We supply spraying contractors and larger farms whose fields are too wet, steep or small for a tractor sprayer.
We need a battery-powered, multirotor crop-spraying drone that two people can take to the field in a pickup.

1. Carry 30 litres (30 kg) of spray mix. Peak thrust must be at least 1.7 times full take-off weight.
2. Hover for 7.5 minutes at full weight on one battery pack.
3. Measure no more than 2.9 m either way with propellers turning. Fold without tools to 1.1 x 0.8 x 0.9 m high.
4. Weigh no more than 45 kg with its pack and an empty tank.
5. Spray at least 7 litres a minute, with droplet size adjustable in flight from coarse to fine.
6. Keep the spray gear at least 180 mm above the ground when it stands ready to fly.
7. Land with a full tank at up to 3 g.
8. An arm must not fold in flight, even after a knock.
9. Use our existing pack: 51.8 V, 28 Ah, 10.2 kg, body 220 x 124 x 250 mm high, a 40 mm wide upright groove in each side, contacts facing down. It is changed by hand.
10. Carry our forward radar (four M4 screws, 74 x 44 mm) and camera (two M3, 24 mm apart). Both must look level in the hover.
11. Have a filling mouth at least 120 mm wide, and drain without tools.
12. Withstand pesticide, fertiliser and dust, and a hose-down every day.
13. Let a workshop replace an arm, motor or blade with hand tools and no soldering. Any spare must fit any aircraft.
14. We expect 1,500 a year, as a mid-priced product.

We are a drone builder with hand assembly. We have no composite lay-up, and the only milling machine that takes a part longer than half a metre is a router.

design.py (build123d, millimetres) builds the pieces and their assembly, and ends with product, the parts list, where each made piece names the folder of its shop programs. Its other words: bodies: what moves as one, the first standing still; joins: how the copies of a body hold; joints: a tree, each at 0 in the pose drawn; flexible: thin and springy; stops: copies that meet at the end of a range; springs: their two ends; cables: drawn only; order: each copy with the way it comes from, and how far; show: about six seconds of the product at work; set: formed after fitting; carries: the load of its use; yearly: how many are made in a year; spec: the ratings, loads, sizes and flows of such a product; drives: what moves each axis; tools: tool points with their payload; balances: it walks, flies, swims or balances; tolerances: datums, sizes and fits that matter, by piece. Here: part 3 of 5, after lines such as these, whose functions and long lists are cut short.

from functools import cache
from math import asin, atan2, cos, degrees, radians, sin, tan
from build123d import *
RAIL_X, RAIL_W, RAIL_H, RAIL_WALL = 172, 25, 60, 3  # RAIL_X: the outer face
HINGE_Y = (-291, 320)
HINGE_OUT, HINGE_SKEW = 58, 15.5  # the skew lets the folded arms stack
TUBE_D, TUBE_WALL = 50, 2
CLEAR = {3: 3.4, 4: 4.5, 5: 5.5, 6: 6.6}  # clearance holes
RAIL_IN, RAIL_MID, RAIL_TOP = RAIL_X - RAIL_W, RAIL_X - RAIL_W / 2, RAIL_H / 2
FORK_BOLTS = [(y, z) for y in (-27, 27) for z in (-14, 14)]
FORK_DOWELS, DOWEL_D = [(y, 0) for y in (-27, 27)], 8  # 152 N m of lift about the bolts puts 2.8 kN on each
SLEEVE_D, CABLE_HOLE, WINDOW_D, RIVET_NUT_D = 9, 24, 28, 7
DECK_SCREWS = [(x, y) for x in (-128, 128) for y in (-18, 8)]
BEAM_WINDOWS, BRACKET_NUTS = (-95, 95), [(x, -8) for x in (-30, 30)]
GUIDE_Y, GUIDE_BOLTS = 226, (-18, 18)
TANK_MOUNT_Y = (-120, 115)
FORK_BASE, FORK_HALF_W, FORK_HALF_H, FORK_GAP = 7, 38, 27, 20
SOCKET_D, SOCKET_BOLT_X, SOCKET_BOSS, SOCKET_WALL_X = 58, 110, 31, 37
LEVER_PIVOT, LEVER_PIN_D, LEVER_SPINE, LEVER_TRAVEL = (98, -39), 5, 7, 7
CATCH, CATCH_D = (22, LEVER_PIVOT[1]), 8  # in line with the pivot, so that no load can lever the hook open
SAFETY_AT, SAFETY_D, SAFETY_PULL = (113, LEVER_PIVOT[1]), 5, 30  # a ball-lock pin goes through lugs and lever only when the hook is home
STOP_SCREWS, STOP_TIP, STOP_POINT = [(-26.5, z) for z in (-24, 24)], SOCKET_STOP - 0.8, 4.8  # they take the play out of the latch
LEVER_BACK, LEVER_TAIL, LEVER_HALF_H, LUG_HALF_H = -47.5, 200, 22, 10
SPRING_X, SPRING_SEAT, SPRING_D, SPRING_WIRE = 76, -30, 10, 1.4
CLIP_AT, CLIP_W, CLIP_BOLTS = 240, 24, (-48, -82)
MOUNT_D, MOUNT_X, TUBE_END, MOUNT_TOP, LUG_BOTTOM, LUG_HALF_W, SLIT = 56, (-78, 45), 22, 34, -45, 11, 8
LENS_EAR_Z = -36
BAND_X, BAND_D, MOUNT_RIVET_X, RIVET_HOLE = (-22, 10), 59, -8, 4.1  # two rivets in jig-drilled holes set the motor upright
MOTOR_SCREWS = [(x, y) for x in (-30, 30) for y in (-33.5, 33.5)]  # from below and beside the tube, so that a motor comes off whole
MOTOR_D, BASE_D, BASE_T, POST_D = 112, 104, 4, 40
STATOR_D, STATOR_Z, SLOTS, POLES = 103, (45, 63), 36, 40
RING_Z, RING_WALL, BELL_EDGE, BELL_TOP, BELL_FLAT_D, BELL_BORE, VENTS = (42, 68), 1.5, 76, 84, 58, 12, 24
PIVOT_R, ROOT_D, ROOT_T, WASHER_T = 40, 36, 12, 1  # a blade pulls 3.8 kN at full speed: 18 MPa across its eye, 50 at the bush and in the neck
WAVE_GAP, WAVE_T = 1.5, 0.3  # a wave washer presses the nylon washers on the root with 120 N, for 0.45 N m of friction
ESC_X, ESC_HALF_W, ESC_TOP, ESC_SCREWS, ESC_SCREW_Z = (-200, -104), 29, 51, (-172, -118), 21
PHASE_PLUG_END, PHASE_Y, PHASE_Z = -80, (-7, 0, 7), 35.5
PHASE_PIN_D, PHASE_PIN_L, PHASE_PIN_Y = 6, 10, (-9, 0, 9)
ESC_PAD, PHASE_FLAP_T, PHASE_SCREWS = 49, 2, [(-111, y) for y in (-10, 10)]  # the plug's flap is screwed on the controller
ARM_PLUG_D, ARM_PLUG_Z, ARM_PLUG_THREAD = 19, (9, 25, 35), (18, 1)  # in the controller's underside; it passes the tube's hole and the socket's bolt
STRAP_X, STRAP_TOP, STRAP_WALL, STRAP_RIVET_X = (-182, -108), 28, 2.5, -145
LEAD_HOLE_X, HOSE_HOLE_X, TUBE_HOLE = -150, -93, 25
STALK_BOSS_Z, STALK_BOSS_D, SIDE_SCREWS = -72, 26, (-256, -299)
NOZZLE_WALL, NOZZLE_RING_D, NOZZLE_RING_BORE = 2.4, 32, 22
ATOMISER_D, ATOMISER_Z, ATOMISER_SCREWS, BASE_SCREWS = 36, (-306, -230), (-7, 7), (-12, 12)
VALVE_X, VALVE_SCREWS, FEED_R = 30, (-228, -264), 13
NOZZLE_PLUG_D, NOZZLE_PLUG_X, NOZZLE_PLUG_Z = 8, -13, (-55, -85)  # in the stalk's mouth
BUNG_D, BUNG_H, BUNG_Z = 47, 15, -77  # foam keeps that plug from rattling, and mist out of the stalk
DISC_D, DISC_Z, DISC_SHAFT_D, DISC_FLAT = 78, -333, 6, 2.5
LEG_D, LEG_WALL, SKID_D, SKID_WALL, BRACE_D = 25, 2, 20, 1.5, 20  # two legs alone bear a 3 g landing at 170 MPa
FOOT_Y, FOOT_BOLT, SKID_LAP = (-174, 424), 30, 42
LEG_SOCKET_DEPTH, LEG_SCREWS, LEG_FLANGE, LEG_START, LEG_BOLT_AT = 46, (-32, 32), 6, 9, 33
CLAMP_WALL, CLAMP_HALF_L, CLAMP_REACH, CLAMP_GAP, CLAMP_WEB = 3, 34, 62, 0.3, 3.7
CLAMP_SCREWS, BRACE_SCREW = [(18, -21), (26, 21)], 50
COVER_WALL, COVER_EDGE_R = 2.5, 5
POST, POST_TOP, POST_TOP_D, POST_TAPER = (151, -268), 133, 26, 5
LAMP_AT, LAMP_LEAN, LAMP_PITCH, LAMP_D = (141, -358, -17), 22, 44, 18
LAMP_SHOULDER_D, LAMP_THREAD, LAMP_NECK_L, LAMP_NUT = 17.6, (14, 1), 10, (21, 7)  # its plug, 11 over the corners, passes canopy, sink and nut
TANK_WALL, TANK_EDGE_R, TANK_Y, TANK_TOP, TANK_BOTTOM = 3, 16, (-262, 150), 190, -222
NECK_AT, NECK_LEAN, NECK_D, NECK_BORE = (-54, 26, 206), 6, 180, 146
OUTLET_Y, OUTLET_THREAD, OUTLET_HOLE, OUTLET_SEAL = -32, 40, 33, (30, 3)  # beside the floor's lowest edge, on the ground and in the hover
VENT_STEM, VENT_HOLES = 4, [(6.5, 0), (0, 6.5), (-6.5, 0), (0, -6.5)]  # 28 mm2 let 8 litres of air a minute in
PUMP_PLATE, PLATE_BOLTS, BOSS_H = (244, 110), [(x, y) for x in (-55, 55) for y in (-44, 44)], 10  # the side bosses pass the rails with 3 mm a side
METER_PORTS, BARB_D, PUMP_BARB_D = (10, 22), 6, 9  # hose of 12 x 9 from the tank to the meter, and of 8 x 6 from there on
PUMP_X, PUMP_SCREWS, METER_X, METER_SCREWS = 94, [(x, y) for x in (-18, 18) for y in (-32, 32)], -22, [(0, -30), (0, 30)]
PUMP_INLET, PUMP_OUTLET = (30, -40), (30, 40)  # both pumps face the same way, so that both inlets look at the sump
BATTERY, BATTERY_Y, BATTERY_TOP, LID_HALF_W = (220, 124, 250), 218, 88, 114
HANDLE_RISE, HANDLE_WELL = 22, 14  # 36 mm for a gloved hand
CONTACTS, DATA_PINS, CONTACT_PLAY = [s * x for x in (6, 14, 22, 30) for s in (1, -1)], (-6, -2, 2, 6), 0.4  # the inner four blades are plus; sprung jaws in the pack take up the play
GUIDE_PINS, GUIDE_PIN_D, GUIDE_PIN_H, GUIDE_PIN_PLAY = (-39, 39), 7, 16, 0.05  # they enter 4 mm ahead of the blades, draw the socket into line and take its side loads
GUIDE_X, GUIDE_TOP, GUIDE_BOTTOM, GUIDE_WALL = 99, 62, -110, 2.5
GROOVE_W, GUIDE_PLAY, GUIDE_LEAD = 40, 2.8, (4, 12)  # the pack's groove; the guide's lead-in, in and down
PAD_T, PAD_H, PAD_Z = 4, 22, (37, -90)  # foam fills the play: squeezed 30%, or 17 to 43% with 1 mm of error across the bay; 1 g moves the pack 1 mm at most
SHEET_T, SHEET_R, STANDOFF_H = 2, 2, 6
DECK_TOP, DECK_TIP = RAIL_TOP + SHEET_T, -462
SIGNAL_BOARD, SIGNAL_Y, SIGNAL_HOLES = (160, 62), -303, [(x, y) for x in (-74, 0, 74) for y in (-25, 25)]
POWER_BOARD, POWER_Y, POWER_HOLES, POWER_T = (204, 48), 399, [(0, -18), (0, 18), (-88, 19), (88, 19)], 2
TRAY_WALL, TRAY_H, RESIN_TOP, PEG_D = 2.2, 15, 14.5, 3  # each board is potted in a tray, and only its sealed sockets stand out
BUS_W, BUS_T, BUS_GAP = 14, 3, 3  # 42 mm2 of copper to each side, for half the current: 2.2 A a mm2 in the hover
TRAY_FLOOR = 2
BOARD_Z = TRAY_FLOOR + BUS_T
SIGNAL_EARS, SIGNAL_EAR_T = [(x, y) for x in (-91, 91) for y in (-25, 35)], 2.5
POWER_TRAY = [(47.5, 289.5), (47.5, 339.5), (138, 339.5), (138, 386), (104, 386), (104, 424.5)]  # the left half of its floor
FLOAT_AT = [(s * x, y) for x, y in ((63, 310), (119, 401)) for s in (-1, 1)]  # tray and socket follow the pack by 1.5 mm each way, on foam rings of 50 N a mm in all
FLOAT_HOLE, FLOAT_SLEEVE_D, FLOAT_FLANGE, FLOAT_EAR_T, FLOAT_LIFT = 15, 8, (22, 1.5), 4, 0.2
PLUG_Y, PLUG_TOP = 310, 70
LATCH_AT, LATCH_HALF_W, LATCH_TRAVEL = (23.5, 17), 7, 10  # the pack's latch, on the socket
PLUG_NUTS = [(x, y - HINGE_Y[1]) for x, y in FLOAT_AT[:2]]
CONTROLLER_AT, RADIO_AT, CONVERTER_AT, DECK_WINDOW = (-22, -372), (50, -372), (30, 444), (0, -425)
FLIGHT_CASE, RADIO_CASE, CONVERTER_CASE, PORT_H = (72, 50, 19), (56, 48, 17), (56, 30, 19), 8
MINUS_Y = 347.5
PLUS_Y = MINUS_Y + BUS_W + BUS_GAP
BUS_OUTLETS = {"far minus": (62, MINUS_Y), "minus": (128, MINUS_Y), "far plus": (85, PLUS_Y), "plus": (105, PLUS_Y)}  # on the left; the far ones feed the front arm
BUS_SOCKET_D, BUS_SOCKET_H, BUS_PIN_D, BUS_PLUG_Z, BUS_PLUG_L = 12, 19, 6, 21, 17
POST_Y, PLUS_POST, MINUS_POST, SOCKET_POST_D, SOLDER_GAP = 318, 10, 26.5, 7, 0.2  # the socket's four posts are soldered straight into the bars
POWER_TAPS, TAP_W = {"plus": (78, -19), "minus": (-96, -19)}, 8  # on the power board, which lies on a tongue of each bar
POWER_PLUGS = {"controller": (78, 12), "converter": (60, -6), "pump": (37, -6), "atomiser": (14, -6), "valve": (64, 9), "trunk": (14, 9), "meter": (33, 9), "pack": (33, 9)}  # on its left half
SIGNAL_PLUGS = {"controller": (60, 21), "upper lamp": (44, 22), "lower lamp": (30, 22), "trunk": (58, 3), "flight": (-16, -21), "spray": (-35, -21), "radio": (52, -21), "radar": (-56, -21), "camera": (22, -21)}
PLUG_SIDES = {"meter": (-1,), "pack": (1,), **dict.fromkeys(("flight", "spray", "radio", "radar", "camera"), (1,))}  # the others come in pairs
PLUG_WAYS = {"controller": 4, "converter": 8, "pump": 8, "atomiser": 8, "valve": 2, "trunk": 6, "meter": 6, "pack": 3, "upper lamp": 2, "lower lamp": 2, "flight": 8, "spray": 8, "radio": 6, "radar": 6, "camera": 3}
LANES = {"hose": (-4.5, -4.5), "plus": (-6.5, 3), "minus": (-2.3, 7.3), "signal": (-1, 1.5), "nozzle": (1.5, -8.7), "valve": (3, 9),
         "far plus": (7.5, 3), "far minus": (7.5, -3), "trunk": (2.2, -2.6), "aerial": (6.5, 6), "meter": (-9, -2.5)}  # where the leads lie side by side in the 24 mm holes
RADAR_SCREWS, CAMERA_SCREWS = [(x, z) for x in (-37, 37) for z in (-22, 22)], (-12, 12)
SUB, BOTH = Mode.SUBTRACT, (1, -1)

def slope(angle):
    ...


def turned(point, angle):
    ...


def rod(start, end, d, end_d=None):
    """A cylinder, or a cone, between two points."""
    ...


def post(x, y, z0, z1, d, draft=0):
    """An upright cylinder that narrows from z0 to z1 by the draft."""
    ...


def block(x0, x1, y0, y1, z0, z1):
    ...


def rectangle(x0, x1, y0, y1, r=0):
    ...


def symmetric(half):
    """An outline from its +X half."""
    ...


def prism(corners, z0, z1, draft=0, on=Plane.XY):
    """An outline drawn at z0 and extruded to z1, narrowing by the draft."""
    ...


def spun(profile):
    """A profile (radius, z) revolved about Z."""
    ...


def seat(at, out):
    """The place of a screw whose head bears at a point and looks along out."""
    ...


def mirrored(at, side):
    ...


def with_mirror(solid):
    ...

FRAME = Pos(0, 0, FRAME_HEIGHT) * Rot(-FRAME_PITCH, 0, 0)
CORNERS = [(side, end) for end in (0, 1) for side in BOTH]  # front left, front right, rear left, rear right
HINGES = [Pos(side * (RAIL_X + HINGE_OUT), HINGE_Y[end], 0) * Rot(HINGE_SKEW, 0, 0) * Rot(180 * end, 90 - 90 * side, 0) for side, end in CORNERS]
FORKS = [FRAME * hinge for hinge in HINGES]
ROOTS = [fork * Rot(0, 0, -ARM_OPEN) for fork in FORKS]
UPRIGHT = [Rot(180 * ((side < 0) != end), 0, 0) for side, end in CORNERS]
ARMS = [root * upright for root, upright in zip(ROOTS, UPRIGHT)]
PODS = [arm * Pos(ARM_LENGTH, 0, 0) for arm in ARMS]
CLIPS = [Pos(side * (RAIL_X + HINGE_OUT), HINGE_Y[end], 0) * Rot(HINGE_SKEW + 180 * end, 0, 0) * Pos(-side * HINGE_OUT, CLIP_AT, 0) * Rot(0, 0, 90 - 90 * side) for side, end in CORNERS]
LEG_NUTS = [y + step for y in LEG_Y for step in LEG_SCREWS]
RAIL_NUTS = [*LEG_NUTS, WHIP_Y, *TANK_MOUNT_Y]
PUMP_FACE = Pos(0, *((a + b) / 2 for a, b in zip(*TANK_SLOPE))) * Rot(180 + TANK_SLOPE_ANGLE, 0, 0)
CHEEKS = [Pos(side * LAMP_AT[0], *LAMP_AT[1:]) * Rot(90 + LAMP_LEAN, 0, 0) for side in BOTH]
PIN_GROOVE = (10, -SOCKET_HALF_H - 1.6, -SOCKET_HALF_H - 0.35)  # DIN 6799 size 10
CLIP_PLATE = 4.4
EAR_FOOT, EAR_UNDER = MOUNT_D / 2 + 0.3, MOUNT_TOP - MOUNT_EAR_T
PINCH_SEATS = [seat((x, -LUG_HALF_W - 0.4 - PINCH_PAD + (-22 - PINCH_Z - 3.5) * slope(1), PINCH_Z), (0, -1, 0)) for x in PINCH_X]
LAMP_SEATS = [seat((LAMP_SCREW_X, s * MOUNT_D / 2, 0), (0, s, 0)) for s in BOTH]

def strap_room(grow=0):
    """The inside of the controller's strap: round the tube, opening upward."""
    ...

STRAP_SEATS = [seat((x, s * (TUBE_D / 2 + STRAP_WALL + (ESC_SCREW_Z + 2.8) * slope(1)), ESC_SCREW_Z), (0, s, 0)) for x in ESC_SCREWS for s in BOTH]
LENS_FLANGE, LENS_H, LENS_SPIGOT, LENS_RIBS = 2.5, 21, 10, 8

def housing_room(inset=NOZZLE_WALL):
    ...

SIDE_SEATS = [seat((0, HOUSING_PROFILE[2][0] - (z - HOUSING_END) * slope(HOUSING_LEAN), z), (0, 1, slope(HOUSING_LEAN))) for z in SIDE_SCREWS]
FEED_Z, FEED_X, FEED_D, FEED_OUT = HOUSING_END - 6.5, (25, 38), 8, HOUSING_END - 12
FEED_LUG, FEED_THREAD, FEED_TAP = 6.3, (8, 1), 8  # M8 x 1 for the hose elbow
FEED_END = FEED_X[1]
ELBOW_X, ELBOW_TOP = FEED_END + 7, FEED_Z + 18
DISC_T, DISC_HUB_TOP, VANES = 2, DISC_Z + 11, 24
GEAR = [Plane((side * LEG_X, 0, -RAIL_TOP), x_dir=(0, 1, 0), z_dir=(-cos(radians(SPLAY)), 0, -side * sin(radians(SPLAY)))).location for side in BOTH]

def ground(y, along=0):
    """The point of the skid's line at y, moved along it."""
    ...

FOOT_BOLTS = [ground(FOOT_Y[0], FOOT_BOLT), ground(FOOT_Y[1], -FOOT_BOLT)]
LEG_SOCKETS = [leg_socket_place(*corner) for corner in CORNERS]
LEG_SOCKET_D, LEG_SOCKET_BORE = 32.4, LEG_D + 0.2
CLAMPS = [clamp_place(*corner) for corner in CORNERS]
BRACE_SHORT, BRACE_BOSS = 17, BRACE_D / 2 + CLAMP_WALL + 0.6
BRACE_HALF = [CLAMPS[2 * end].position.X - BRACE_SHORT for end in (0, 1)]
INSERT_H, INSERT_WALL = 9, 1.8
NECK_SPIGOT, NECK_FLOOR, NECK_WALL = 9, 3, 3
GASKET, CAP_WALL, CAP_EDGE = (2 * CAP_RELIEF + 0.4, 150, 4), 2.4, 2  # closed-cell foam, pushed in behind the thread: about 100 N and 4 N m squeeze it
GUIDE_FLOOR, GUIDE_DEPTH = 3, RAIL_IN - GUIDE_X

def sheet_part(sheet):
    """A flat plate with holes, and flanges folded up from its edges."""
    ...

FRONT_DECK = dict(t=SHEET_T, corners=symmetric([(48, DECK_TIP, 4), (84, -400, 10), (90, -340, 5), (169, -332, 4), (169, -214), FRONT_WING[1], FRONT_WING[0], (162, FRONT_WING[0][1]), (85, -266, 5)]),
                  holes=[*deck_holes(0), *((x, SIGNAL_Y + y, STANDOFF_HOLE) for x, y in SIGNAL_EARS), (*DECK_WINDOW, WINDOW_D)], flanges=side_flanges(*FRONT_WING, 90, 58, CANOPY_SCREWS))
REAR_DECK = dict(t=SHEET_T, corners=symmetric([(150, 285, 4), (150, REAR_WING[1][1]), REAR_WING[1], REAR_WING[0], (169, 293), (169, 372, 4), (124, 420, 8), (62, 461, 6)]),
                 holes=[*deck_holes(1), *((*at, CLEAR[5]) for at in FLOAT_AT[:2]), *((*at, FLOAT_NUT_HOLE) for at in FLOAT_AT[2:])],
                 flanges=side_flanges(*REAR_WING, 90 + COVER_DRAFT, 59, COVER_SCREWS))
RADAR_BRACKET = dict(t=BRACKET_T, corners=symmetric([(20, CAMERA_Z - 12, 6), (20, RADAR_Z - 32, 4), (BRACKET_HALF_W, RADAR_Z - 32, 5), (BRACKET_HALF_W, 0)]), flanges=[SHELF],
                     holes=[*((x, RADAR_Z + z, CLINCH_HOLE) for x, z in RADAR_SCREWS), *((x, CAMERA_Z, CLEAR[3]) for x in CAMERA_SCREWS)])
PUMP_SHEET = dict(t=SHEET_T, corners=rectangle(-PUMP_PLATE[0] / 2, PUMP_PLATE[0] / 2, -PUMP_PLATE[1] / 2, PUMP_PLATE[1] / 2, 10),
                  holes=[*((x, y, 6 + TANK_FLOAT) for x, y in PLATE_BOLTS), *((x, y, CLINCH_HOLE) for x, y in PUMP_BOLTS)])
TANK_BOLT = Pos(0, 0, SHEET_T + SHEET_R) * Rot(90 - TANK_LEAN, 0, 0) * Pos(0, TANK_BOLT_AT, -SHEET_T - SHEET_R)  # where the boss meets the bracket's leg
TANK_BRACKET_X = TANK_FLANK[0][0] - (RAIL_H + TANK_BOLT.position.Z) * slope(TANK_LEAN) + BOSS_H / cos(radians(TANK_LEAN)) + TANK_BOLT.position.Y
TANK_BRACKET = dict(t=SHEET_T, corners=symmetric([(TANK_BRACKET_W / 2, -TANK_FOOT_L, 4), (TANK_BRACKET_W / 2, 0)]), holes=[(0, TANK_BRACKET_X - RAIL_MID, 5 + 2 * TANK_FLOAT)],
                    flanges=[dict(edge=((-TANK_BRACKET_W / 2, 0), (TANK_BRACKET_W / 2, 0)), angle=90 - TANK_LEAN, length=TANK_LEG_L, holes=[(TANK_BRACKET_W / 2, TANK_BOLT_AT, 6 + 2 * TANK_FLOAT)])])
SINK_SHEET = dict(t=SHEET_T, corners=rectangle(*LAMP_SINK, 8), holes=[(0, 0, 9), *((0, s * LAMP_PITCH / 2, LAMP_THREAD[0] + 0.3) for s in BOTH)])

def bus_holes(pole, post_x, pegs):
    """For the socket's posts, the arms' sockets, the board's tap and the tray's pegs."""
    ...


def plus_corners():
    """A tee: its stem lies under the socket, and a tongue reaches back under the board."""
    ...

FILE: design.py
def minus_corners():
    """It runs round the plus bar's stem, and its tongue round that bar's right end."""
    (x, y), end, front, back = POWER_TAPS["minus"], BUS_OUTLETS["minus"][0] + BUS_W / 2, MINUS_Y - BUS_W / 2, MINUS_Y + BUS_W / 2
    inner, outer, bridge = MINUS_POST - BUS_W / 2, MINUS_POST + BUS_W / 2, POST_Y - BUS_W / 2 - BUS_GAP
    half, near, far = [(outer, bridge - TAP_W, 3), (outer, front, 3), (end, front, 3), (end, back, 3), (inner, back, 3), (inner, bridge, 3)], POWER_Y + y - TAP_W / 2, POWER_Y + y + TAP_W / 2
    tongue = [(TAP_W - end, back, 3), (TAP_W - end, near, 3), (x + TAP_W / 2, near, 3), (x + TAP_W / 2, far, 3), (-end, far, 3)]
    return [*half, *(mirrored(corner, -1) for corner in half[:3:-1]), *tongue, *(mirrored(corner, -1) for corner in half[2::-1])]


BUS_PEGS = {pole: symmetric([(45, y)]) for pole, y in (("plus", PLUS_Y), ("minus", MINUS_Y))}
PLUS_BAR = dict(t=BUS_T, corners=plus_corners(), holes=bus_holes("plus", PLUS_POST, BUS_PEGS["plus"]))
MINUS_BAR = dict(t=BUS_T, corners=minus_corners(), holes=bus_holes("minus", MINUS_POST, BUS_PEGS["minus"]))


def make_front_deck():
    return sheet_part(FRONT_DECK)


def make_rear_deck():
    return sheet_part(REAR_DECK)


def make_radar_bracket():
    return sheet_part(RADAR_BRACKET)


def make_pump_plate():
    return sheet_part(PUMP_SHEET)


def make_tank_bracket():
    return sheet_part(TANK_BRACKET)


def make_lamp_sink():
    return sheet_part(SINK_SHEET)


@cache
def make_plus_bar():
    return sheet_part(PLUS_BAR)


@cache
def make_minus_bar():
    return sheet_part(MINUS_BAR)


BOARD_HOLE, BOARD_R, SIGNAL_T = 3.2, 2, 1.6


def bare_board(size, holes, t):
    with BuildPart() as board:
        with BuildSketch():
            RectangleRounded(*size, BOARD_R)
            with Locations(holes):
                Circle(BOARD_HOLE / 2, mode=SUB)
        extrude(amount=t)
    return board.part


def make_signal_board():
    return bare_board(SIGNAL_BOARD, SIGNAL_HOLES, SIGNAL_T)


def make_power_board():
    return bare_board(POWER_BOARD, [*POWER_HOLES, *POWER_TAPS.values()], POWER_T)


def signal_plan(grow=0):
    x, y = (size / 2 + 1.5 + grow for size in SIGNAL_BOARD)
    return rectangle(-x, x, -y, y, 3 + grow)


def power_plan(grow=0):
    """Its second and fifth corners are inside ones."""
    ways = [(-1, 1), (-1, -1), (-1, 1), (1, 1), (1, -1), (1, 1)]
    return symmetric([(x + grow, y + way * grow, 4 + turn * grow) for (x, y), (way, turn) in zip(POWER_TRAY, ways)])


def tray_room(plan, top=TRAY_H):
    return prism(plan(), TRAY_FLOOR, top, -0.8)


def board_bosses(holes, y0, t):
    return [spun([(0, TRAY_FLOOR), (2.4, TRAY_FLOOR), (2.3, BOARD_Z), (PEG_D / 2, BOARD_Z), (PEG_D / 2 - 0.05, BOARD_Z + t), (0, BOARD_Z + t)]).translate((x, y0 + y, 0)) for x, y in holes]


@cache
def make_signal_tray():
    reach = SIGNAL_BOARD[0] / 2
    with BuildPart() as tray:
        add(prism(signal_plan(TRAY_WALL), 0, TRAY_H, 0.8))
        add([prism(rectangle(x * (reach - 5) / abs(x), x * (1 + 5 / abs(x)), y - 8, y + 4, 3.5), 0, SIGNAL_EAR_T, 1) for x, y in SIGNAL_EARS])
        add(tray_room(signal_plan), mode=SUB)
        add(board_bosses(SIGNAL_HOLES, 0, SIGNAL_T))
        add([post(x, y, 0, SIGNAL_EAR_T, BOARD_HOLE, -1) for x, y in SIGNAL_EARS], mode=SUB)
    return tray.part


@cache
def make_power_tray():
    r = FLOAT_HOLE / 2 + 4.5
    with BuildPart() as tray:
        add(prism(power_plan(TRAY_WALL), 0, TRAY_H, 0.8))
        add([prism(rectangle(x * (1 - 30 / abs(x)), x * (1 + r / abs(x)), y - r - 14 * (y > POWER_Y), y + r, r - 2), 0, FLOAT_EAR_T, 1) for x, y in FLOAT_AT])
        add(tray_room(power_plan), mode=SUB)
        add([*board_bosses(POWER_HOLES, POWER_Y, POWER_T), *(post(x, y, TRAY_FLOOR, BOARD_Z, PEG_D, 1) for pegs in BUS_PEGS.values() for x, y in pegs)])
        add([post(x, y, 0, FLOAT_EAR_T, FLOAT_HOLE, -1) for x, y in FLOAT_AT], mode=SUB)
    return tray.part


def socket_walls(plugs, y0, t):
    """What a board's JST JWPF sockets keep free of resin."""
    size = lambda ways: (3.6, ways + 2.1) if ways <= 4 else (6, ways / 2 + 2.3)
    return [block(s * x - w, s * x + w, y0 + y - d, y0 + y + d, BOARD_Z + t, TRAY_H) for name, (x, y) in plugs.items() for s in PLUG_SIDES.get(name, BOTH) for w, d in [size(PLUG_WAYS[name])]]


def make_signal_potting():  # the small parts on the board aren't taken out of it
    with BuildPart() as resin:
        add(tray_room(signal_plan, RESIN_TOP))
        add([Pos(0, 0, BOARD_Z) * bare_board(SIGNAL_BOARD, [], SIGNAL_T), *socket_walls(SIGNAL_PLUGS, 0, SIGNAL_T)], mode=SUB)
        add(board_bosses(SIGNAL_HOLES, 0, SIGNAL_T), mode=SUB)
    return resin.part


def make_power_potting():  # likewise
    with BuildPart() as resin:
        add(tray_room(power_plan, RESIN_TOP))
        add([prism(bar["corners"], TRAY_FLOOR, BOARD_Z) for bar in (PLUS_BAR, MINUS_BAR)], mode=SUB)
        add([Pos(0, POWER_Y, BOARD_Z) * bare_board(POWER_BOARD, [], POWER_T), *socket_walls(POWER_PLUGS, POWER_Y, POWER_T), Pos(0, PLUG_Y, BOARD_Z) * socket_body()], mode=SUB)
        add([*board_bosses(POWER_HOLES, POWER_Y, POWER_T), *(post(x, y, BOARD_Z, TRAY_H, BUS_SOCKET_D) for x, y in symmetric(list(BUS_OUTLETS.values())))], mode=SUB)
    return resin.part


# ---------------------------------------------------------------- bought units
def sleeve(d, bore, length, z=0):
    with BuildPart() as part:
        with BuildSketch(Plane.XY.offset(z)):
            Circle(d / 2)
            Circle(bore / 2, mode=SUB)
        extrude(amount=length)
    return part.part


def make_stator():
    (z0, z1), r = STATOR_Z, STATOR_D / 2
    with BuildPart() as stator:
        with BuildSketch(Plane.XY.offset(z0)):
            Circle(38)
            with PolarLocations(31, 6):
                Circle(4, mode=SUB)
            with PolarLocations(43, SLOTS):
                Rectangle(12, 3)
            with PolarLocations(r - 1.4, SLOTS):
                Rectangle(2.6, 7)
            Circle(POST_D / 2 + 0.02, mode=SUB)
        extrude(amount=z1 - z0)
        with BuildSketch(Plane.XY.offset(z0 - 3)):  # the coils
            with PolarLocations(43.5, SLOTS):
                Rectangle(9.6, 6)
        extrude(amount=z1 - z0 + 6)
    return stator.part


def make_magnet_ring():
    with BuildPart() as ring:
        add(sleeve(MOTOR_D, MOTOR_D - 2 * RING_WALL, RING_Z[1] - RING_Z[0], RING_Z[0]))
        with BuildSketch(Plane.XY.offset(STATOR_Z[0])):
            with PolarLocations(STATOR_D / 2 + 2, POLES):
                Rectangle(3, 6.5)
        extrude(amount=STATOR_Z[1] - STATOR_Z[0])
    return ring.part


PHASE_TAP = 7


def phase_pins():
    return [rod((ESC_X[1], y, PHASE_Z), (ESC_X[1] - PHASE_PIN_L, y, PHASE_Z), PHASE_PIN_D) for y in PHASE_PIN_Y]

def make_speed_controller():
    x0, x1 = ESC_X
    with BuildPart() as case:
        add(block(x0 + 10, x1, -30, 30, 13, STRAP_TOP + 1) & strap_room())
        add(prism(rectangle(x0, x1, -ESC_HALF_W, ESC_HALF_W, 5), STRAP_TOP + 0.5, ESC_TOP - 6))
        add([block(x, x + 2.4, -ESC_HALF_W + 2, ESC_HALF_W - 2, ESC_TOP - 6, ESC_TOP) for x in range(x0 + 12, x1 - 24, 6)])
        add([block(x0 + 1, x0 + 8, -22, 22, ESC_TOP - 6, ESC_TOP + 1), block(x1 - 22, x1, -22, 22, ESC_TOP - 6, ESC_PAD)])
        add(rod((x0, 0, 0), (x1, 0, 0), TUBE_D), mode=SUB)
        add([place * post(0, 0, 0, -10, 3) for place in STRAP_SEATS], mode=SUB)
        add([*phase_pins(), *(post(x, y, ESC_PAD, ESC_PAD - PHASE_TAP, 3) for x, y in PHASE_SCREWS)], mode=SUB)
        add([post(LEAD_HOLE_X, 0, *ARM_PLUG_Z[:2], ARM_PLUG_D + 1), post(LEAD_HOLE_X, 0, *ARM_PLUG_Z[1:], ARM_PLUG_THREAD[0])], mode=SUB)
    return case.part


def make_phase_plug():
    """It ends the stator's three leads, and is drawn outward with the unscrewed motor."""
    x1 = ESC_X[1]
    with BuildPart() as plug:
        add([prism(rectangle(-15, 15, STRAP_TOP + 1, ESC_PAD + PHASE_FLAP_T, 3), x1, PHASE_PLUG_END, 1, Plane.YZ), *phase_pins()])
        add(prism(rectangle(x1 - 12, x1 + 6, -14.5, 14.5, 3), ESC_PAD, ESC_PAD + PHASE_FLAP_T))
        with Locations(PHASE_SCREWS):
            Hole(CLEAR[3] / 2)
    return plug.part


SMALL_PLUG_D, SMALL_PLUG_L, TIP_LAMP_BACK, TIP_PLUG_AT = 7, 14, 3, 10  # the two-pin plugs of tip lamp and valve are drawn mated, as one with them


def make_tip_lamp():
    with BuildPart() as lamp:
        add([post(0, 0, 0, 2, 39.3), post(0, TIP_PLUG_AT, 0, -SMALL_PLUG_L, SMALL_PLUG_D)])
        with PolarLocations(11, 6):
            Cylinder(2.5, 5, align=(Align.CENTER, Align.CENTER, Align.MIN))
    return lamp.part


SINK_Z = -COVER_WALL


def make_spot_lamp():
    """Its shoulder reaches through the canopy to the sink, on heat paste; its nut clamps sink and canopy against its flange."""
    neck, end = LAMP_THREAD[0] / 2, SINK_Z - LAMP_NECK_L
    with BuildPart() as lamp:
        add(spun([(0, end), (neck, end), (neck, SINK_Z), (LAMP_SHOULDER_D / 2, SINK_Z), (LAMP_SHOULDER_D / 2, 0), (10.4, 0), (10.4, INSERT_H - INSERT_WALL), (LAMP_D / 2, INSERT_H - INSERT_WALL),
                  (LAMP_D / 2, INSERT_H + 0.5), (7, INSERT_H + 0.5), (4, INSERT_H + 2.2, 6), (0, INSERT_H + 2.6)]))
    return lamp.part


def make_lamp_nut():  # ISO 4035
    flats, high = LAMP_NUT
    with BuildPart() as nut:
        with BuildSketch():
            RegularPolygon(flats / 2, 6, major_radius=False)
            Circle(LAMP_THREAD[0] / 2, mode=SUB)
        extrude(amount=high)
    return nut.part


def make_atomiser_motor():
    z0, z1 = ATOMISER_Z
    with BuildPart() as case:
        add(post(0, 0, z0, z1, ATOMISER_D))
        add(block(-4, 4, 17, 30, SIDE_SCREWS[1] - 4, SIDE_SCREWS[0] + 5) & housing_room(NOZZLE_WALL + 0.02))  # its mounting rib
        add([place * post(0, 0, 0, -10, 3) for place in SIDE_SEATS], mode=SUB)
        add(post(0, 0, z0, z0 + 40, DISC_SHAFT_D + 0.05), mode=SUB)
        add([*(post(x, 0, z1, z1 - 9, 3) for x in ATOMISER_SCREWS), *(post(0, y, z0, z0 + 9, 3) for y in BASE_SCREWS)], mode=SUB)
    return case.part


def make_atomiser_shaft():
    end = DISC_Z + DISC_T
    with BuildPart() as shaft:
        add(post(0, 0, end, ATOMISER_Z[0] + 40, DISC_SHAFT_D))
        add([block(DISC_FLAT, 5, -5, 5, end, DISC_HUB_TOP + 0.5), post(0, 0, end, end + 8, 3)], mode=SUB)
    return shaft.part


VALVE_Z, VALVE_EAR = sum(VALVE_SCREWS) / 2, 3
VALVE_PLUG = (18, -6.5, VALVE_Z + 8 + SMALL_PLUG_L)


def make_valve():
    with BuildPart() as valve:
        add(block(0, VALVE_EAR, -6, 6, VALVE_SCREWS[1] - 5, VALVE_SCREWS[0] + 5))
        add(rod((VALVE_EAR, 0, VALVE_Z), (14, 0, VALVE_Z), 28))
        add([rod((14, 0, VALVE_Z), (24, 0, VALVE_Z), 22, 18), post(*VALVE_PLUG, VALVE_Z, SMALL_PLUG_D)])
        add([rod((8, s * 10, VALVE_Z), (8, s * 10, VALVE_Z + s * 22), BARB_D) for s in BOTH])
        add([rod((0, 0, z), (VALVE_EAR, 0, z), 2.5) for z in VALVE_SCREWS], mode=SUB)
    return valve.part


ELBOW_THREAD = 6


def make_hose_elbow():
    with BuildPart() as elbow:
        add([rod((FEED_END - ELBOW_THREAD, 0, FEED_Z), (FEED_END, 0, FEED_Z), FEED_THREAD[0]), rod((FEED_END, 0, FEED_Z), (ELBOW_X + 5, 0, FEED_Z), 12), post(ELBOW_X, 0, FEED_Z, ELBOW_TOP, BARB_D)])
        add([rod((FEED_END - ELBOW_THREAD, 0, FEED_Z), (ELBOW_X + 3, 0, FEED_Z), 5), post(ELBOW_X, 0, FEED_Z, ELBOW_TOP, 4.6)], mode=SUB)
    return elbow.part


PUMP_FOOT, PUMP_AXIS = 4, 33


def make_pump():
    """Built on its plate; the wet end lies at +X, and a collar marks its outlet."""
    with BuildPart() as pump:
        add(prism(rectangle(-24, 24, -38, 38, 5), 0, PUMP_FOOT))
        add(block(-20, 20, -16, 16, 0, 14))
        add(Pos(0, 0, PUMP_AXIS) * Rot(0, 90, 0) * spun([(0, -44), (23, -44, 4), (23, 14), (27, 16), (27, 40, 4), (15, 44), (12, 50), (0, 50)]))
        add([rod((40, y, PUMP_AXIS + z), (45, y, PUMP_AXIS + z), 6) for y in (-15, 15) for z in (-15, 15)])
        add([rod((*PUMP_INLET, PUMP_AXIS), (*PUMP_OUTLET, PUMP_AXIS), PUMP_BARB_D), rod((PUMP_OUTLET[0], 0, PUMP_AXIS), (PUMP_OUTLET[0], 29, PUMP_AXIS), 14)])
        add([rod((20, 0, PUMP_AXIS), (36, 0, PUMP_AXIS), 44), rod((-36, 0, PUMP_AXIS), (20, 0, PUMP_AXIS), 20.1), rod((*PUMP_INLET, PUMP_AXIS), (*PUMP_OUTLET, PUMP_AXIS), PUMP_BARB_D - 2)], mode=SUB)
        with Locations(PUMP_SCREWS):
            Hole(CLEAR[4] / 2)
    return pump.part


def make_pump_impeller():
    with BuildPart() as impeller:
        add([rod((-35.95, 0, 0), (21, 0, 0), 20), rod((21, 0, 0), (23, 0, 0), 42), rod((23, 0, 0), (35.95, 0, 0), 10)])
        add([Rot(60 * k, 0, 0) * block(23, 33, 4, 20.5, -1, 1) for k in range(6)])
    return impeller.part


def make_flow_meter():
    with BuildPart() as meter:
        add([prism(rectangle(-7, 7, -36, 36, 5), 0, PUMP_FOOT), prism(rectangle(-22, 22, -23, 23, 4), 0, 30)])
        add([rod((x, -36, z), (x, 0, z), d) for x in (-13, 13) for z, d in zip(METER_PORTS, (BARB_D, PUMP_BARB_D))])
        with Locations(METER_SCREWS):
            Hole(CLEAR[4] / 2)
    return meter.part


OUTLET_GROOVE, OUTLET_NECK, OUTLET_BARB = 0.8 * OUTLET_SEAL[1], 15, (38, -24)  # the groove squeezes the O-ring by a fifth


def make_outlet_neck():
    """Spun into the tank's floor from outside; it ends flush with the inside."""
    r, pilot = OUTLET_THREAD / 2, OUTLET_HOLE / 2
    with BuildPart() as neck:
        add(spun([(13, -OUTLET_NECK), (r, -OUTLET_NECK), (r, -3), (26, -3), (26, 0), (pilot, 0), (pilot, TANK_WALL), (13, TANK_WALL)]))
    return neck.part


def make_tank_outlet():
    """The bowl is the tank's sump; its union nut comes off by hand, to drain the tank and clean the strainer."""
    r, face, (reach, z) = OUTLET_THREAD / 2, -OUTLET_NECK, OUTLET_BARB
    with BuildPart() as outlet:
        add(spun([(0, z - 7), (21, z - 7, 3), (22, face - 4), (25, face - 4), (25, -5), (r, -5), (r, face), (12, face), (12, z - 4), (0, z - 4)]))
        add(spun([(8, z - 4), (9, z - 4), (9, -2), (0, -2), (0, -3), (8, -3)]))  # the strainer, its mesh left off
        add(spun(rectangle(OUTLET_SEAL[0] / 2, OUTLET_SEAL[0] / 2 + 4, face - OUTLET_GROOVE, face)), mode=SUB)
        add([rod((s * 8.5, 0, z), (s * reach, 0, z), PUMP_BARB_D) for s in BOTH])
        add([rod((-reach, 0, z), (reach, 0, z), PUMP_BARB_D - 2), *(rod((0, -10, h), (0, 10, h), 7) for h in (z, z + 8, z + 16))], mode=SUB)
    return outlet.part


BOSS_TAP = 9


def make_tank_boss():  # its brass insert is drawn as one with it
    with BuildPart() as boss:
        add(spun([(0, 0), (12, 0), (12, 3), (10, BOSS_H), (3, BOSS_H), (3, BOSS_H - BOSS_TAP), (0, BOSS_H - BOSS_TAP)]))
    return boss.part


def make_filler_strainer():  # the mesh in its windows is left off
    r, top, bottom = NECK_BORE / 2 - 4, NECK_FLOOR + 2, -90
    with BuildPart() as basket:
        add(spun([(0, bottom), (r - 10, bottom), (r, NECK_FLOOR), (r + 6.5, NECK_FLOOR), (r + 6.5, top), (r - 1.2, top), (r - 11.2, bottom + 1.5), (0, bottom + 1.5)]))
        add([Rot(0, 0, 45 * k) * block(40, r, -18, 18, bottom + 8, -14) for k in range(8)], mode=SUB)
    return basket.part


def make_cap_vent():
    """Its umbrella lies under the cap's air holes: air gets in, liquid can't get out."""
    r = VENT_STEM / 2 + 0.1
    with BuildPart() as valve:
        add(spun([(0, -2), (4, -2), (11, -0.7), (11, 0), (r, 0), (r, CAP_WALL), (r + 0.6, CAP_WALL), (1.2, CAP_WALL + 2), (0, CAP_WALL + 2)]))
    return valve.part


CONTACT_H, DATA_PIN_D, SOCKET_Z = 12, 1.5, DECK_TOP + BOARD_Z


def blade_plan(grow=0):
    return rectangle(-1 - grow, 1 + grow, -8 - grow, 8 + grow)


def make_battery():
    (w, d, h), top, grip = BATTERY, BATTERY_TOP, BATTERY_TOP + HANDLE_RISE
    nose, bush = PLUG_Y - BATTERY_Y, GUIDE_PIN_D / 2 + GUIDE_PIN_PLAY
    groove = rectangle(GUIDE_X - GUIDE_PLAY, w, GUIDE_Y - BATTERY_Y - GROOVE_W / 2, GUIDE_Y - BATTERY_Y + GROOVE_W / 2)
    mouth = rectangle(groove[0][0] - 3, w, groove[0][1] - 3, groove[2][1] + 3)
    with BuildPart() as battery:
        add(prism(rectangle(-w / 2, w / 2, -d / 2, d / 2, 8), top - h, GUIDE_TOP))
        add([*with_mirror(prism(groove, top - h, GUIDE_TOP)), *with_mirror(prism(mouth, top - h, top - h + 20, 10))], mode=SUB)
        add([block(x, x + 12, s * (d / 2 - 2), s * d, top - h + 15, GUIDE_TOP - 20) for x in range(-90, 80, 24) for s in BOTH], mode=SUB)
        add(prism(rectangle(-LID_HALF_W, LID_HALF_W, -d / 2 - 1, d / 2 + 1, 10), GUIDE_TOP, top, 3))
        add(prism(rectangle(-46, 46, d / 2 - 10, PLUG_Y - BATTERY_Y + 21, 8), PLUG_TOP + 0.3, top))
        add(prism(rectangle(-62, 62, -36, 36, 10), top, top - HANDLE_WELL, 10), mode=SUB)
        add(prism([(-85, top - 1), (-72, grip + 12, 12), (72, grip + 12, 12), (85, top - 1), (68, top - 1), (60, grip, 8), (-60, grip, 8), (-68, top - 1)], -12, 12, on=Plane.XZ))
        add([post(0, 48, top, top + 1.5, 14), *(post(x, 48, top, top + 0.7, 4) for x in (-46, -36, -26, -16))])
        add([Pos(x, nose, PLUG_TOP) * prism(blade_plan(CONTACT_PLAY), 0, CONTACT_H + 1) for x in CONTACTS], mode=SUB)
        add([post(0, nose + y, PLUG_TOP, PLUG_TOP + CONTACT_H, DATA_PIN_D + 2 * CONTACT_PLAY) for y in DATA_PINS], mode=SUB)
        add([Pos(x, nose, PLUG_TOP) * spun([(0, 0), (bush + 1.5, 0), (bush, 1.5), (bush, GUIDE_PIN_H + 0.5), (0, GUIDE_PIN_H + 0.5)]) for x in GUIDE_PINS], mode=SUB)
    return battery.part


def socket_body():
    return prism(rectangle(-45, 45, -18, 18, 5), 0, PLUG_TOP - SOCKET_Z)


def make_battery_socket():
    """It stands on the bus bars, with its foot in the potting."""
    high, r, (_, pivot) = PLUG_TOP - SOCKET_Z, GUIDE_PIN_D / 2, LATCH_AT
    blade = prism(blade_plan(), high, high + CONTACT_H - 3).fuse(prism(blade_plan(), high + CONTACT_H - 3, high + CONTACT_H, 15))  # pointed, to find its slot
    pin = spun([(0, high), (r, high), (r, high + GUIDE_PIN_H - 3), (r - 1.5, high + GUIDE_PIN_H), (0, high + GUIDE_PIN_H)])
    with BuildPart() as socket:
        add([socket_body(), *(post(s * x, POST_Y - PLUG_Y, 0, 0.2 - BUS_T, SOCKET_POST_D) for x in (PLUS_POST, MINUS_POST) for s in BOTH)])
        add([*(Pos(x, 0, 0) * blade for x in CONTACTS), *(Pos(x, 0, 0) * pin for x in GUIDE_PINS), *(post(0, y, high, high + CONTACT_H - 3, DATA_PIN_D) for y in DATA_PINS)])
        add([block(s * (LATCH_HALF_W + 0.1), s * (LATCH_HALF_W + 3), 17, 28, pivot - 5, pivot + 5) for s in BOTH])
        add(rod((-12, *LATCH_AT), (12, *LATCH_AT), 4.1), mode=SUB)
    return socket.part


def make_battery_latch():
    """Sprung shut: the pack pushes its ramp aside, and its hook then lies over the pack's nose."""
    top, pivot = BATTERY_TOP - SOCKET_Z + 0.5, LATCH_AT[1]
    with BuildPart() as latch:
        add(prism([(20, pivot - 4), (27, pivot - 4), (27, top + 5), (31, top + 12), (28, top + 14), (23, top + 10), (16.5, top + 1.5), (16.5, top), (21.6, top), (21.6, pivot + 5), (20, pivot + 3)], -LATCH_HALF_W, LATCH_HALF_W, on=Plane.YZ))
        add(rod((-LATCH_HALF_W - 3, *LATCH_AT), (LATCH_HALF_W + 3, *LATCH_AT), 4))
    return latch.part


def make_bus_socket():
    r = BUS_SOCKET_D / 2
    with BuildPart() as socket:
        add(spun([(0, 0.2 - BUS_T), (BUS_PIN_D / 2, 0.2 - BUS_T), (BUS_PIN_D / 2, 0), (r, 0), (r, BUS_SOCKET_H - 0.8), (r - 0.8, BUS_SOCKET_H), (0, BUS_SOCKET_H)]))
    return socket.part


def make_bus_plug():  # its contact, key and catch are left off
    """One pole with its seal; it swivels toward its lead, and is slim enough for rail and grommets."""
    with BuildPart() as plug:
        add([spun([(0, BUS_SOCKET_H - 8), (7.5, BUS_SOCKET_H - 8), (7.5, BUS_PLUG_Z + 5, 2), (0, BUS_PLUG_Z + 5)]), rod((0, 0, BUS_PLUG_Z), (BUS_PLUG_L, 0, BUS_PLUG_Z), 9)])
        add(post(0, 0, 0, BUS_SOCKET_H, BUS_SOCKET_D), mode=SUB)
    return plug.part


def make_float_sleeve():
    return flanged(FLOAT_SLEEVE_D, 5.3, FLOAT_EAR_T + FLOAT_LIFT, *FLOAT_FLANGE)


def module(case, plugs=(), aerials=()):  # its plugs are drawn mated, as one with it
    """A sealed electronic module, with its sockets on the lid."""
    w, d, h = case
    with BuildPart() as box:
        add([prism(rectangle(-w / 2, w / 2, -d / 2, d / 2, 4), 0, h - 2), prism(rectangle(4 - w / 2, w / 2 - 4, 4 - d / 2, d / 2 - 4, 3), h - 2, h)])
        for x, y in plugs:
            add(prism(rectangle(x - 6, x + 6, y - 6, y + 6, 2), h, h + PORT_H))
        for x, y in aerials:
            add(post(x, y, h, h + PORT_H, 7))
    return box.part


CONVERTER_LEAD = (CONVERTER_CASE[0] / 2 + 6, 0, 9)


def make_converter():
    """Potted, with no socket: its lead leaves the outboard end, and plugs into the power board."""
    with BuildPart() as converter:
        add([module(CONVERTER_CASE), rod((CONVERTER_CASE[0] / 2, *CONVERTER_LEAD[1:]), CONVERTER_LEAD, 9, 7)])
    return converter.part


def make_radar():
    with BuildPart() as radar:
        add(prism(rectangle(-32, 32, -31, 31, 4), 0, 32, 1))
        add([prism(rectangle(x - 6, x + 6, z - 6, z + 6, 4), 0, 28) for x, z in RADAR_SCREWS])
        add([post(x, z, 0, 40, CLEAR[4]) for x, z in RADAR_SCREWS], mode=SUB)
        add([post(x, z, 28, 40, 8) for x, z in RADAR_SCREWS], mode=SUB)
    return radar.part


def make_camera():
    with BuildPart() as camera:
        add(prism(rectangle(-25, 25, -19, 19, 14), 0, 20, 4))
        add(spun([(0, 20), (14, 20), (13, 28), (9, 28), (8, 26), (0, 28)]))
        add([post(x, 0, 0, 8, 3) for x in CAMERA_SCREWS], mode=SUB)
    return camera.part


def make_position_antenna():
    r = POST_TOP_D / 2 - COVER_WALL - 0.05
    with BuildPart() as antenna:
        add(spun([(0, -44), (r + 44 * slope(POST_TAPER), -44), (r, -0.05, 1.2), (0, -0.05)]))
    return antenna.part


def make_arm_plug():
    """It ends the arm's harness. The leads have slack in the tube, so that it is screwed on in the open, before the controller is laid in its strap."""
    z0, z1, z2 = ARM_PLUG_Z
    with BuildPart() as plug:
        add(spun([(0, z0), (ARM_PLUG_D / 2, z0, 1), (ARM_PLUG_D / 2, z1), (ARM_PLUG_THREAD[0] / 2, z1), (ARM_PLUG_THREAD[0] / 2, z2 - 1), (0, z2 - 1)]))
    return plug.part


def make_nozzle_plug():
    """Both halves, mated. A loop in the motor's lead lets it out of the unscrewed stalk."""
    (z0, z1), r = NOZZLE_PLUG_Z, NOZZLE_PLUG_D / 2
    with BuildPart() as plug:
        add(spun([(0, z0), (r - 1.2, z0), (r, z0 - 5), (r, z1 + 5), (r - 1.2, z1), (0, z1)]))
    return plug.part


def make_stalk_bung():  # the slit to its hole is left off
    with BuildPart() as bung:
        with BuildSketch(Plane.XY.offset(BUNG_Z)):
            Circle(BUNG_D / 2)
            with Locations((NOZZLE_PLUG_X, 0)):
                Circle(NOZZLE_PLUG_D / 2 - 0.5, mode=SUB)
        extrude(amount=BUNG_H)
    return bung.part


def make_safety_pin():  # its locking balls are left off
    r, tip = SAFETY_D / 2, -2 * LUG_HALF_H - 6
    with BuildPart() as pin:
        add(spun([(0, tip), (r - 0.6, tip), (r, tip + 0.6), (r, 0), (4.5, 0), (4.5, 8), (6, 9), (6, 11), (2.5, 11), (2.5, 14), (0, 14)]))
    return pin.part


def make_whip():
    with BuildPart() as whip:
        add(spun([(0, -8), (2.5, -8), (2.5, 0), (6, 0), (6, 22), (4.8, 26), (4.4, 122, 3), (0, 122)]))
    return whip.part


# ---------------------------------------------------------------- standard parts
HEADS = {"ISO4762": {3: (5.5, 3), 4: (7, 4), 5: (8.5, 5), 6: (10, 6)}, "ISO7380": {3: (5.7, 1.65), 4: (7.6, 2.2), 5: (9.5, 2.75), 6: (10.5, 3.3)}}
NUTS = {4: (7, 3.2, 5), 5: (8, 4.7, 6.2)}


@cache
def screw(standard, d, length):
    across_head, high = HEADS[standard][d]
    head = [(across_head / 2, high)] if standard == "ISO4762" else [(across_head / 2, 0.2 * high), (0.4 * across_head, 0.66 * high), (0.24 * across_head, high)]
    with BuildPart() as part:
        add(spun([(0, -length), (d / 2, -length), (d / 2, 0), (across_head / 2, 0), *head, (0, high)]))
        with BuildSketch(Plane.XY.offset(high)):
            RegularPolygon(0.2 * across_head, 6)
        extrude(amount=-0.55 * high, mode=SUB)
    return part.part


def tapping_screw(d, length):
    with BuildPart() as part:
        add(spun([(0, -length), (0.1 * d, -length), (d / 2, 0.8 * d - length), (d / 2, 0), (0.95 * d, 0), (0.95 * d, 0.5 * d), (0.6 * d, 0.8 * d), (0, 0.8 * d)]))
    return part.part


@cache
def lock_nut(d):
    flats, body, high = NUTS[d]
    with BuildPart() as nut:
        with BuildSketch():
            RegularPolygon(flats / 2, 6, major_radius=False)
        extrude(amount=body)
        add(rod((0, 0, body), (0, 0, high), 0.94 * flats, 0.8 * flats))
        Hole(d / 2)
    return nut.part


def flanged(d, bore, length, flange_d, flange_t):
    """A bush or insert below z = 0 with its flange above."""
    with BuildPart() as part:
        add(spun([(bore / 2, -length), (d / 2, -length), (d / 2, 0), (flange_d / 2, 0), (flange_d / 2, flange_t), (bore / 2, flange_t)]))
    return part.part


def dowel(d, length):
    with BuildPart() as pin:
        add(spun([(0, 0), (0.4 * d, 0), (d / 2, 0.1 * d), (d / 2, length - 0.1 * d), (0.4 * d, length), (0, length)]))
    return pin.part


def make_e_clip():
    with BuildPart() as clip:
        add(sleeve(20, PIN_GROOVE[0], 1.2))
        add(block(0, 12, -4.2, 4.2, 0, 1.2), mode=SUB)
    return clip.part


def blind_rivet(grip):
    with BuildPart() as rivet:
        add(spun([(0, 2), (2, 1.6), (3.5, 0), (2, 0), (2, -grip - 0.1), (3.2, -grip - 0.3), (2, -grip - 1.8), (0, -grip - 2)]))
    return rivet.part


def make_stop_screw():
    with BuildPart() as part:
        add(spun([(0, -8), (STOP_POINT / 2, -8), (3, -7.4), (3, 0), (0, 0)]))
        with BuildSketch():
            RegularPolygon(1.5, 6, major_radius=False)
        extrude(amount=-3, mode=SUB)
    return part.part


def rivet_nut(wall):  # as set; its small flush head is left off
    r = RIVET_NUT_D / 2
    with BuildPart() as nut:
        add(spun([(2.5, 0), (r, 0), (r, wall), (r + 1, wall), (r + 1, wall + 1.2), (r, wall + 1.6), (r, 11), (2.5, 11)]))
    return nut.part


def grommet(length):
    return flanged(WINDOW_D + 0.4, CABLE_HOLE, length, WINDOW_D + 3, 1.5)


def make_tube_liner():
    with BuildPart() as liner:
        add(sleeve(TUBE_HOLE, TUBE_HOLE - 3, TUBE_D))
        add(Pos(-TUBE_HOLE, 0, 0) * Rot(0, 90, 0) * sleeve(TUBE_D, TUBE_D - 2 * TUBE_WALL, 2 * TUBE_HOLE), mode=Mode.INTERSECT)
    return liner.part


def wave_washer(d, bore, high, waves=3, steps=24):
    """As fitted, between faces so far apart."""
    rim = lambda r: Edge.make_spline([Vector(*turned((r, 0), 360 * k / steps), (high - WAVE_T) * (1 - cos(radians(360 * waves * k / steps))) / 2) for k in range(steps)], periodic=True)
    with BuildPart() as washer:
        extrude(Face.make_surface_from_curves(rim(bore / 2), rim(d / 2)), WAVE_T, dir=(0, 0, 1))
    return washer.part


def o_ring(bore, cord):
    with BuildPart() as ring:
        Torus((bore + cord) / 2, cord / 2)
    return ring.part


# ---------------------------------------------------------------- where each copy stands
def on(parents, *places):
    return [parent * place for parent in parents for place in places]


FLIP, ALONG_X = Rot(180, 0, 0), Rot(0, 90, 0)
DECKS = [FRAME * Pos(0, y, RAIL_TOP) for y in HINGE_Y]
BEAMS = [FRAME * Pos(0, y, 0) for y in HINGE_Y]
OUTLET = FRAME * Pos(0, OUTLET_Y, TANK_BOTTOM)
PLATE = FRAME * PUMP_FACE * Pos(0, 0, BOSS_H)
PUMPS = [PLATE * Pos(s * PUMP_X, 0, SHEET_T) * Rot(0, 0, 180) for s in BOTH]
METER = PLATE * Pos(METER_X, 0, SHEET_T)
GUIDES = [FRAME * Plane((s * RAIL_IN, GUIDE_Y, 0), x_dir=(0, -s, 0), z_dir=(-s, 0, 0)).location for s in BOTH]
TANK_BRACKETS = [FRAME * Plane((s * TANK_BRACKET_X, y, -RAIL_TOP), x_dir=(0, -s, 0), z_dir=(0, 0, -1)).location for s in BOTH for y in TANK_MOUNT_Y]
TANK_FEET = on(TANK_BRACKETS, Pos(0, TANK_BRACKET_X - RAIL_MID, SHEET_T))
TANK_BOSSES = [*on(TANK_BRACKETS, TANK_BOLT * Pos(0, 0, -BOSS_H)), *on([FRAME * PUMP_FACE], *(Pos(x, y, 0) for x, y in PLATE_BOLTS))]
TANK_SEATS = on(TANK_BOSSES, Pos(0, 0, BOSS_H + SHEET_T))
LENSES = on(PODS, Plane((MOUNT_X[1], 0, 0), x_dir=(0, 1, 0), z_dir=(1, 0, 0)).location)
PIVOTS = [pod * Pos(0, s * PIVOT_R, 0) for pod in PODS for s in BOTH]
RAILS = [FRAME * Pos(s * RAIL_MID, 0, 0) for s in BOTH]
SIDES = on([FRAME], *GEAR)
LEG_TOPS = on([FRAME], *LEG_SOCKETS)
BRACE_ENDS = on([FRAME], *CLAMPS)
TRAYS = [FRAME * Pos(0, SIGNAL_Y, RAIL_TOP + STANDOFF_H), FRAME * Pos(0, 0, DECK_TOP)]
BOARDS = [TRAYS[0] * Pos(0, 0, BOARD_Z), TRAYS[1] * Pos(0, POWER_Y, BOARD_Z)]
FLOATS = on(TRAYS[1:], *(Pos(x, y, 0) for x, y in FLOAT_AT))
SPOTS = on([FRAME], *on(CHEEKS, *(Pos(0, s * LAMP_PITCH / 2, 0) for s in BOTH)))
MODULE_PAD = 3
MODULES = [FRAME * Pos(*at, DECK_TOP) for at in (CONTROLLER_AT, RADIO_AT, CONVERTER_AT, (-CONVERTER_AT[0], CONVERTER_AT[1]))]
LEG_BOSS = LEG_SOCKET_D / 2 - (LEG_BOLT_AT + 10 - 4.7) * slope(1)
LEG_CROSS = on(LEG_TOPS, Pos(0, 0, LEG_BOLT_AT) * Rot(90, 0, 0))
FOOT_CROSS = on(SIDES, *(Pos(at) for at in FOOT_BOLTS))
CLIP_SCREWS = on([FRAME], *on(CLIPS, *(seat((CLIP_PLATE, 0, z), (1, 0, 0)) for z in CLIP_BOLTS)))
GUIDE_SCREWS = on(GUIDES, *(Pos(0, z, GUIDE_FLOOR) for z in GUIDE_BOLTS))
BRACKET_SEATS = on(BEAMS[:1], *(Pos(x, y, -RAIL_TOP) for x, y in BRACKET_NUTS))


def lane_spot(k, lane):
    """Where a lane passes the beam's window beside corner k, and its height in the beam."""
    _, y, z = (HINGES[k] * Pos(0, *LANES[lane])).position
    return (CORNERS[k][0] * (BEAM_WINDOWS[1] + z), y, z)


def bus_outlet(side, lane):
    """On its bar, with X toward its lane."""
    (x, y), (to_x, to_y, _) = mirrored(BUS_OUTLETS[lane], side), lane_spot(2 + (side < 0), lane)
    return FRAME * Pos(x, y, SOCKET_Z) * Rot(0, 0, degrees(atan2(to_y - y, to_x - x)))


OUTLETS = [bus_outlet(side, lane) for lane in BUS_OUTLETS for side in BOTH]


def rail_nuts(j):
    """Under a rail for the legs, the whip and the tank; in its sides for two clips and a guide."""
    pair = slice(2 * j, 2 * j + 2)
    sides = [(CLIP_SCREWS[pair] + CLIP_SCREWS[4:][pair], CLIP_PLATE), (GUIDE_SCREWS[pair], GUIDE_FLOOR)]
    return [*on([RAILS[j]], *(Pos(0, y, -RAIL_TOP) for y in RAIL_NUTS)), *(nut for screws, grip in sides for nut in on(screws, Pos(0, 0, -grip) * FLIP))]


def beam_nuts(end):
    more = on(DECKS[1:], *(Pos(x, y, 0) * FLIP for x, y in PLUG_NUTS)) if end else BRACKET_SEATS
    return [*on([DECKS[end]], *(Pos(x, y, 0) * FLIP for x, y in DECK_SCREWS)), *more]


AT = {
    "Side rail": RAILS,
    "Cross beam": BEAMS,
    "Crush sleeve": on(FORKS, *(Pos(-HINGE_OUT - RAIL_W, y, z) * ALONG_X for y, z in FORK_BOLTS)),
    "Rail nut": [*rail_nuts(0), *rail_nuts(1)],
    "Beam nut": [*beam_nuts(0), *beam_nuts(1)],
    "Hinge fork": FORKS,
    "Fork dowel": on(FORKS, *(Pos(-HINGE_OUT - RAIL_WALL, y, z) * ALONG_X for y, z in FORK_DOWELS)),
    "Fork bolt": on(FORKS, *(seat((FORK_BASE - HINGE_OUT, y, z), (1, 0, 0)) for y, z in FORK_BOLTS)),
    "Hinge bush": on(FORKS, *(seat((0, 0, s * FORK_HALF_H), (0, 0, s)) for s in BOTH)),
    "Rail bush": on(FORKS, seat((-HINGE_OUT - RAIL_W, 0, 0), (-1, 0, 0))),
    "Fork bush": on(FORKS, seat((FORK_BASE - HINGE_OUT, 0, 0), (1, 0, 0))),
    "Catch pin": on(ROOTS, Pos(*CATCH, -FORK_HALF_H - 0.5)),
    "Stow clip": on([FRAME], *CLIPS),
    "Clip screw": CLIP_SCREWS,
    "Battery guide": GUIDES,
    "Guide screw": GUIDE_SCREWS,
    "Guide pad": on(GUIDES, *(Pos(0, z, 0) for z in PAD_Z)),
    "Leg socket A": [LEG_TOPS[0], LEG_TOPS[3]],
    "Leg socket B": [LEG_TOPS[1], LEG_TOPS[2]],
    "Leg socket screw": on(RAILS, *(Pos(0, y, -RAIL_TOP - LEG_FLANGE) * FLIP for y in LEG_NUTS)),
    "Front leg": SIDES,
    "Rear leg": SIDES,
    "Skid": SIDES,
    "Leg bolt": on(LEG_CROSS, Pos(0, 0, LEG_BOSS)),
    "Leg nut": on(LEG_CROSS, Pos(0, 0, -LEG_BOSS) * FLIP),
    "Foot collar": on(SIDES, *(seat(ground(y), ground(y, 1) - ground(y)) for y in FOOT_Y)),
    "Skid bolt": [at * Rot(180 * (k < 2), 0, 0) * Pos(0, 0, LEG_D / 2) for k, at in enumerate(FOOT_CROSS)],
    "Skid nut": [at * Rot(180 * (k > 1), 0, 0) * Pos(0, 0, LEG_D / 2) for k, at in enumerate(FOOT_CROSS)],

    "Front brace": [BRACE_ENDS[0] * Pos(BRACE_HALF[0] + BRACE_SHORT, 0, 0)],
    "Rear brace": [BRACE_ENDS[2] * Pos(BRACE_HALF[1] + BRACE_SHORT, 0, 0)],
    "Brace clamp A": BRACE_ENDS,
    "Brace clamp B": BRACE_ENDS,
    "Gusset screw": [end * Pos(x, y, 0) * Rot(180 * (k % 2 == 0), 0, 0) * Pos(0, 0, CLAMP_WEB) for k, end in enumerate(BRACE_ENDS) for x, y in CLAMP_SCREWS],
    "Gusset nut": [end * Pos(x, y, 0) * Rot(180 * (k % 2), 0, 0) * Pos(0, 0, CLAMP_WEB) for k, end in enumerate(BRACE_ENDS) for x, y in CLAMP_SCREWS],
    "Brace bolt": [end * Pos(BRACE_SCREW, 0, 0) * Rot(180 * (k % 2 == 0), 0, 0) * Pos(0, 0, BRACE_BOSS) for k, end in enumerate(BRACE_ENDS)],
    "Brace nut": [end * Pos(BRACE_SCREW, 0, 0) * Rot(180 * (k % 2), 0, 0) * Pos(0, 0, BRACE_BOSS) for k, end in enumerate(BRACE_ENDS)],
    "Arm socket": ROOTS,
    "Stop screw": on(ROOTS, *(seat((STOP_TIP + 8, y, z), (1, 0, 0)) for y, z in STOP_SCREWS)),
    "Hinge pin": ARMS,
    "Pin clip": on(ARMS, Pos(0, 0, PIN_GROOVE[1] + 0.03)),
    "Latch lever": ROOTS,
    "Lever pin": on(ROOTS, Pos(*LEVER_PIVOT, -10)),
    "Latch spring": on(ROOTS, seat((SPRING_X, SPRING_SEAT, 0), (0, -1, 0))),
    "Safety pin": [root * Pos(SAFETY_AT) * upright * Pos(0, 0, LUG_HALF_H) for root, upright in zip(ROOTS, UPRIGHT)],
    "Arm tube": ARMS,
    "Arm plug": on(PODS, Pos(LEAD_HOLE_X, 0, 0)),
    "Tube liner": on(PODS, Pos(LEAD_HOLE_X, 0, 0), Pos(HOSE_HOLE_X, 0, 0) * FLIP),
    "Socket bolt": on(ARMS, Pos(SOCKET_BOLT_X, 0, SOCKET_BOSS)),
    "Socket nut": on(ARMS, Pos(SOCKET_BOLT_X, 0, -SOCKET_BOSS) * FLIP),
    "Motor mount": PODS,
    "Pinch screw": on(PODS, *PINCH_SEATS),
    "Mount rivet": on(PODS, *(seat((MOUNT_RIVET_X, s * BAND_D / 2, 0), (0, s, 0)) for s in BOTH)),
    "Speed controller": PODS,
    "Phase plug": PODS,
    "Phase screw": on(PODS, *(Pos(x, y, ESC_PAD + PHASE_FLAP_T) for x, y in PHASE_SCREWS)),
    "Controller strap": PODS,
    "Strap screw": on(PODS, *STRAP_SEATS),
    "Strap rivet": on(PODS, Pos(STRAP_RIVET_X, 0, -TUBE_D / 2 - STRAP_WALL) * FLIP),
    "Tip lens": LENSES,
    "Tip lamp": on(LENSES, Pos(0, 0, -TIP_LAMP_BACK)),
    "Lens screw": on(PODS, *LAMP_SEATS),
    "Ear screw": on(LENSES, Pos(0, LENS_EAR_Z, LENS_FLANGE)),
    "Motor base": PODS,
    "Base screw": on(PODS, *(Pos(x, y, EAR_UNDER) * FLIP for x, y in MOTOR_SCREWS)),
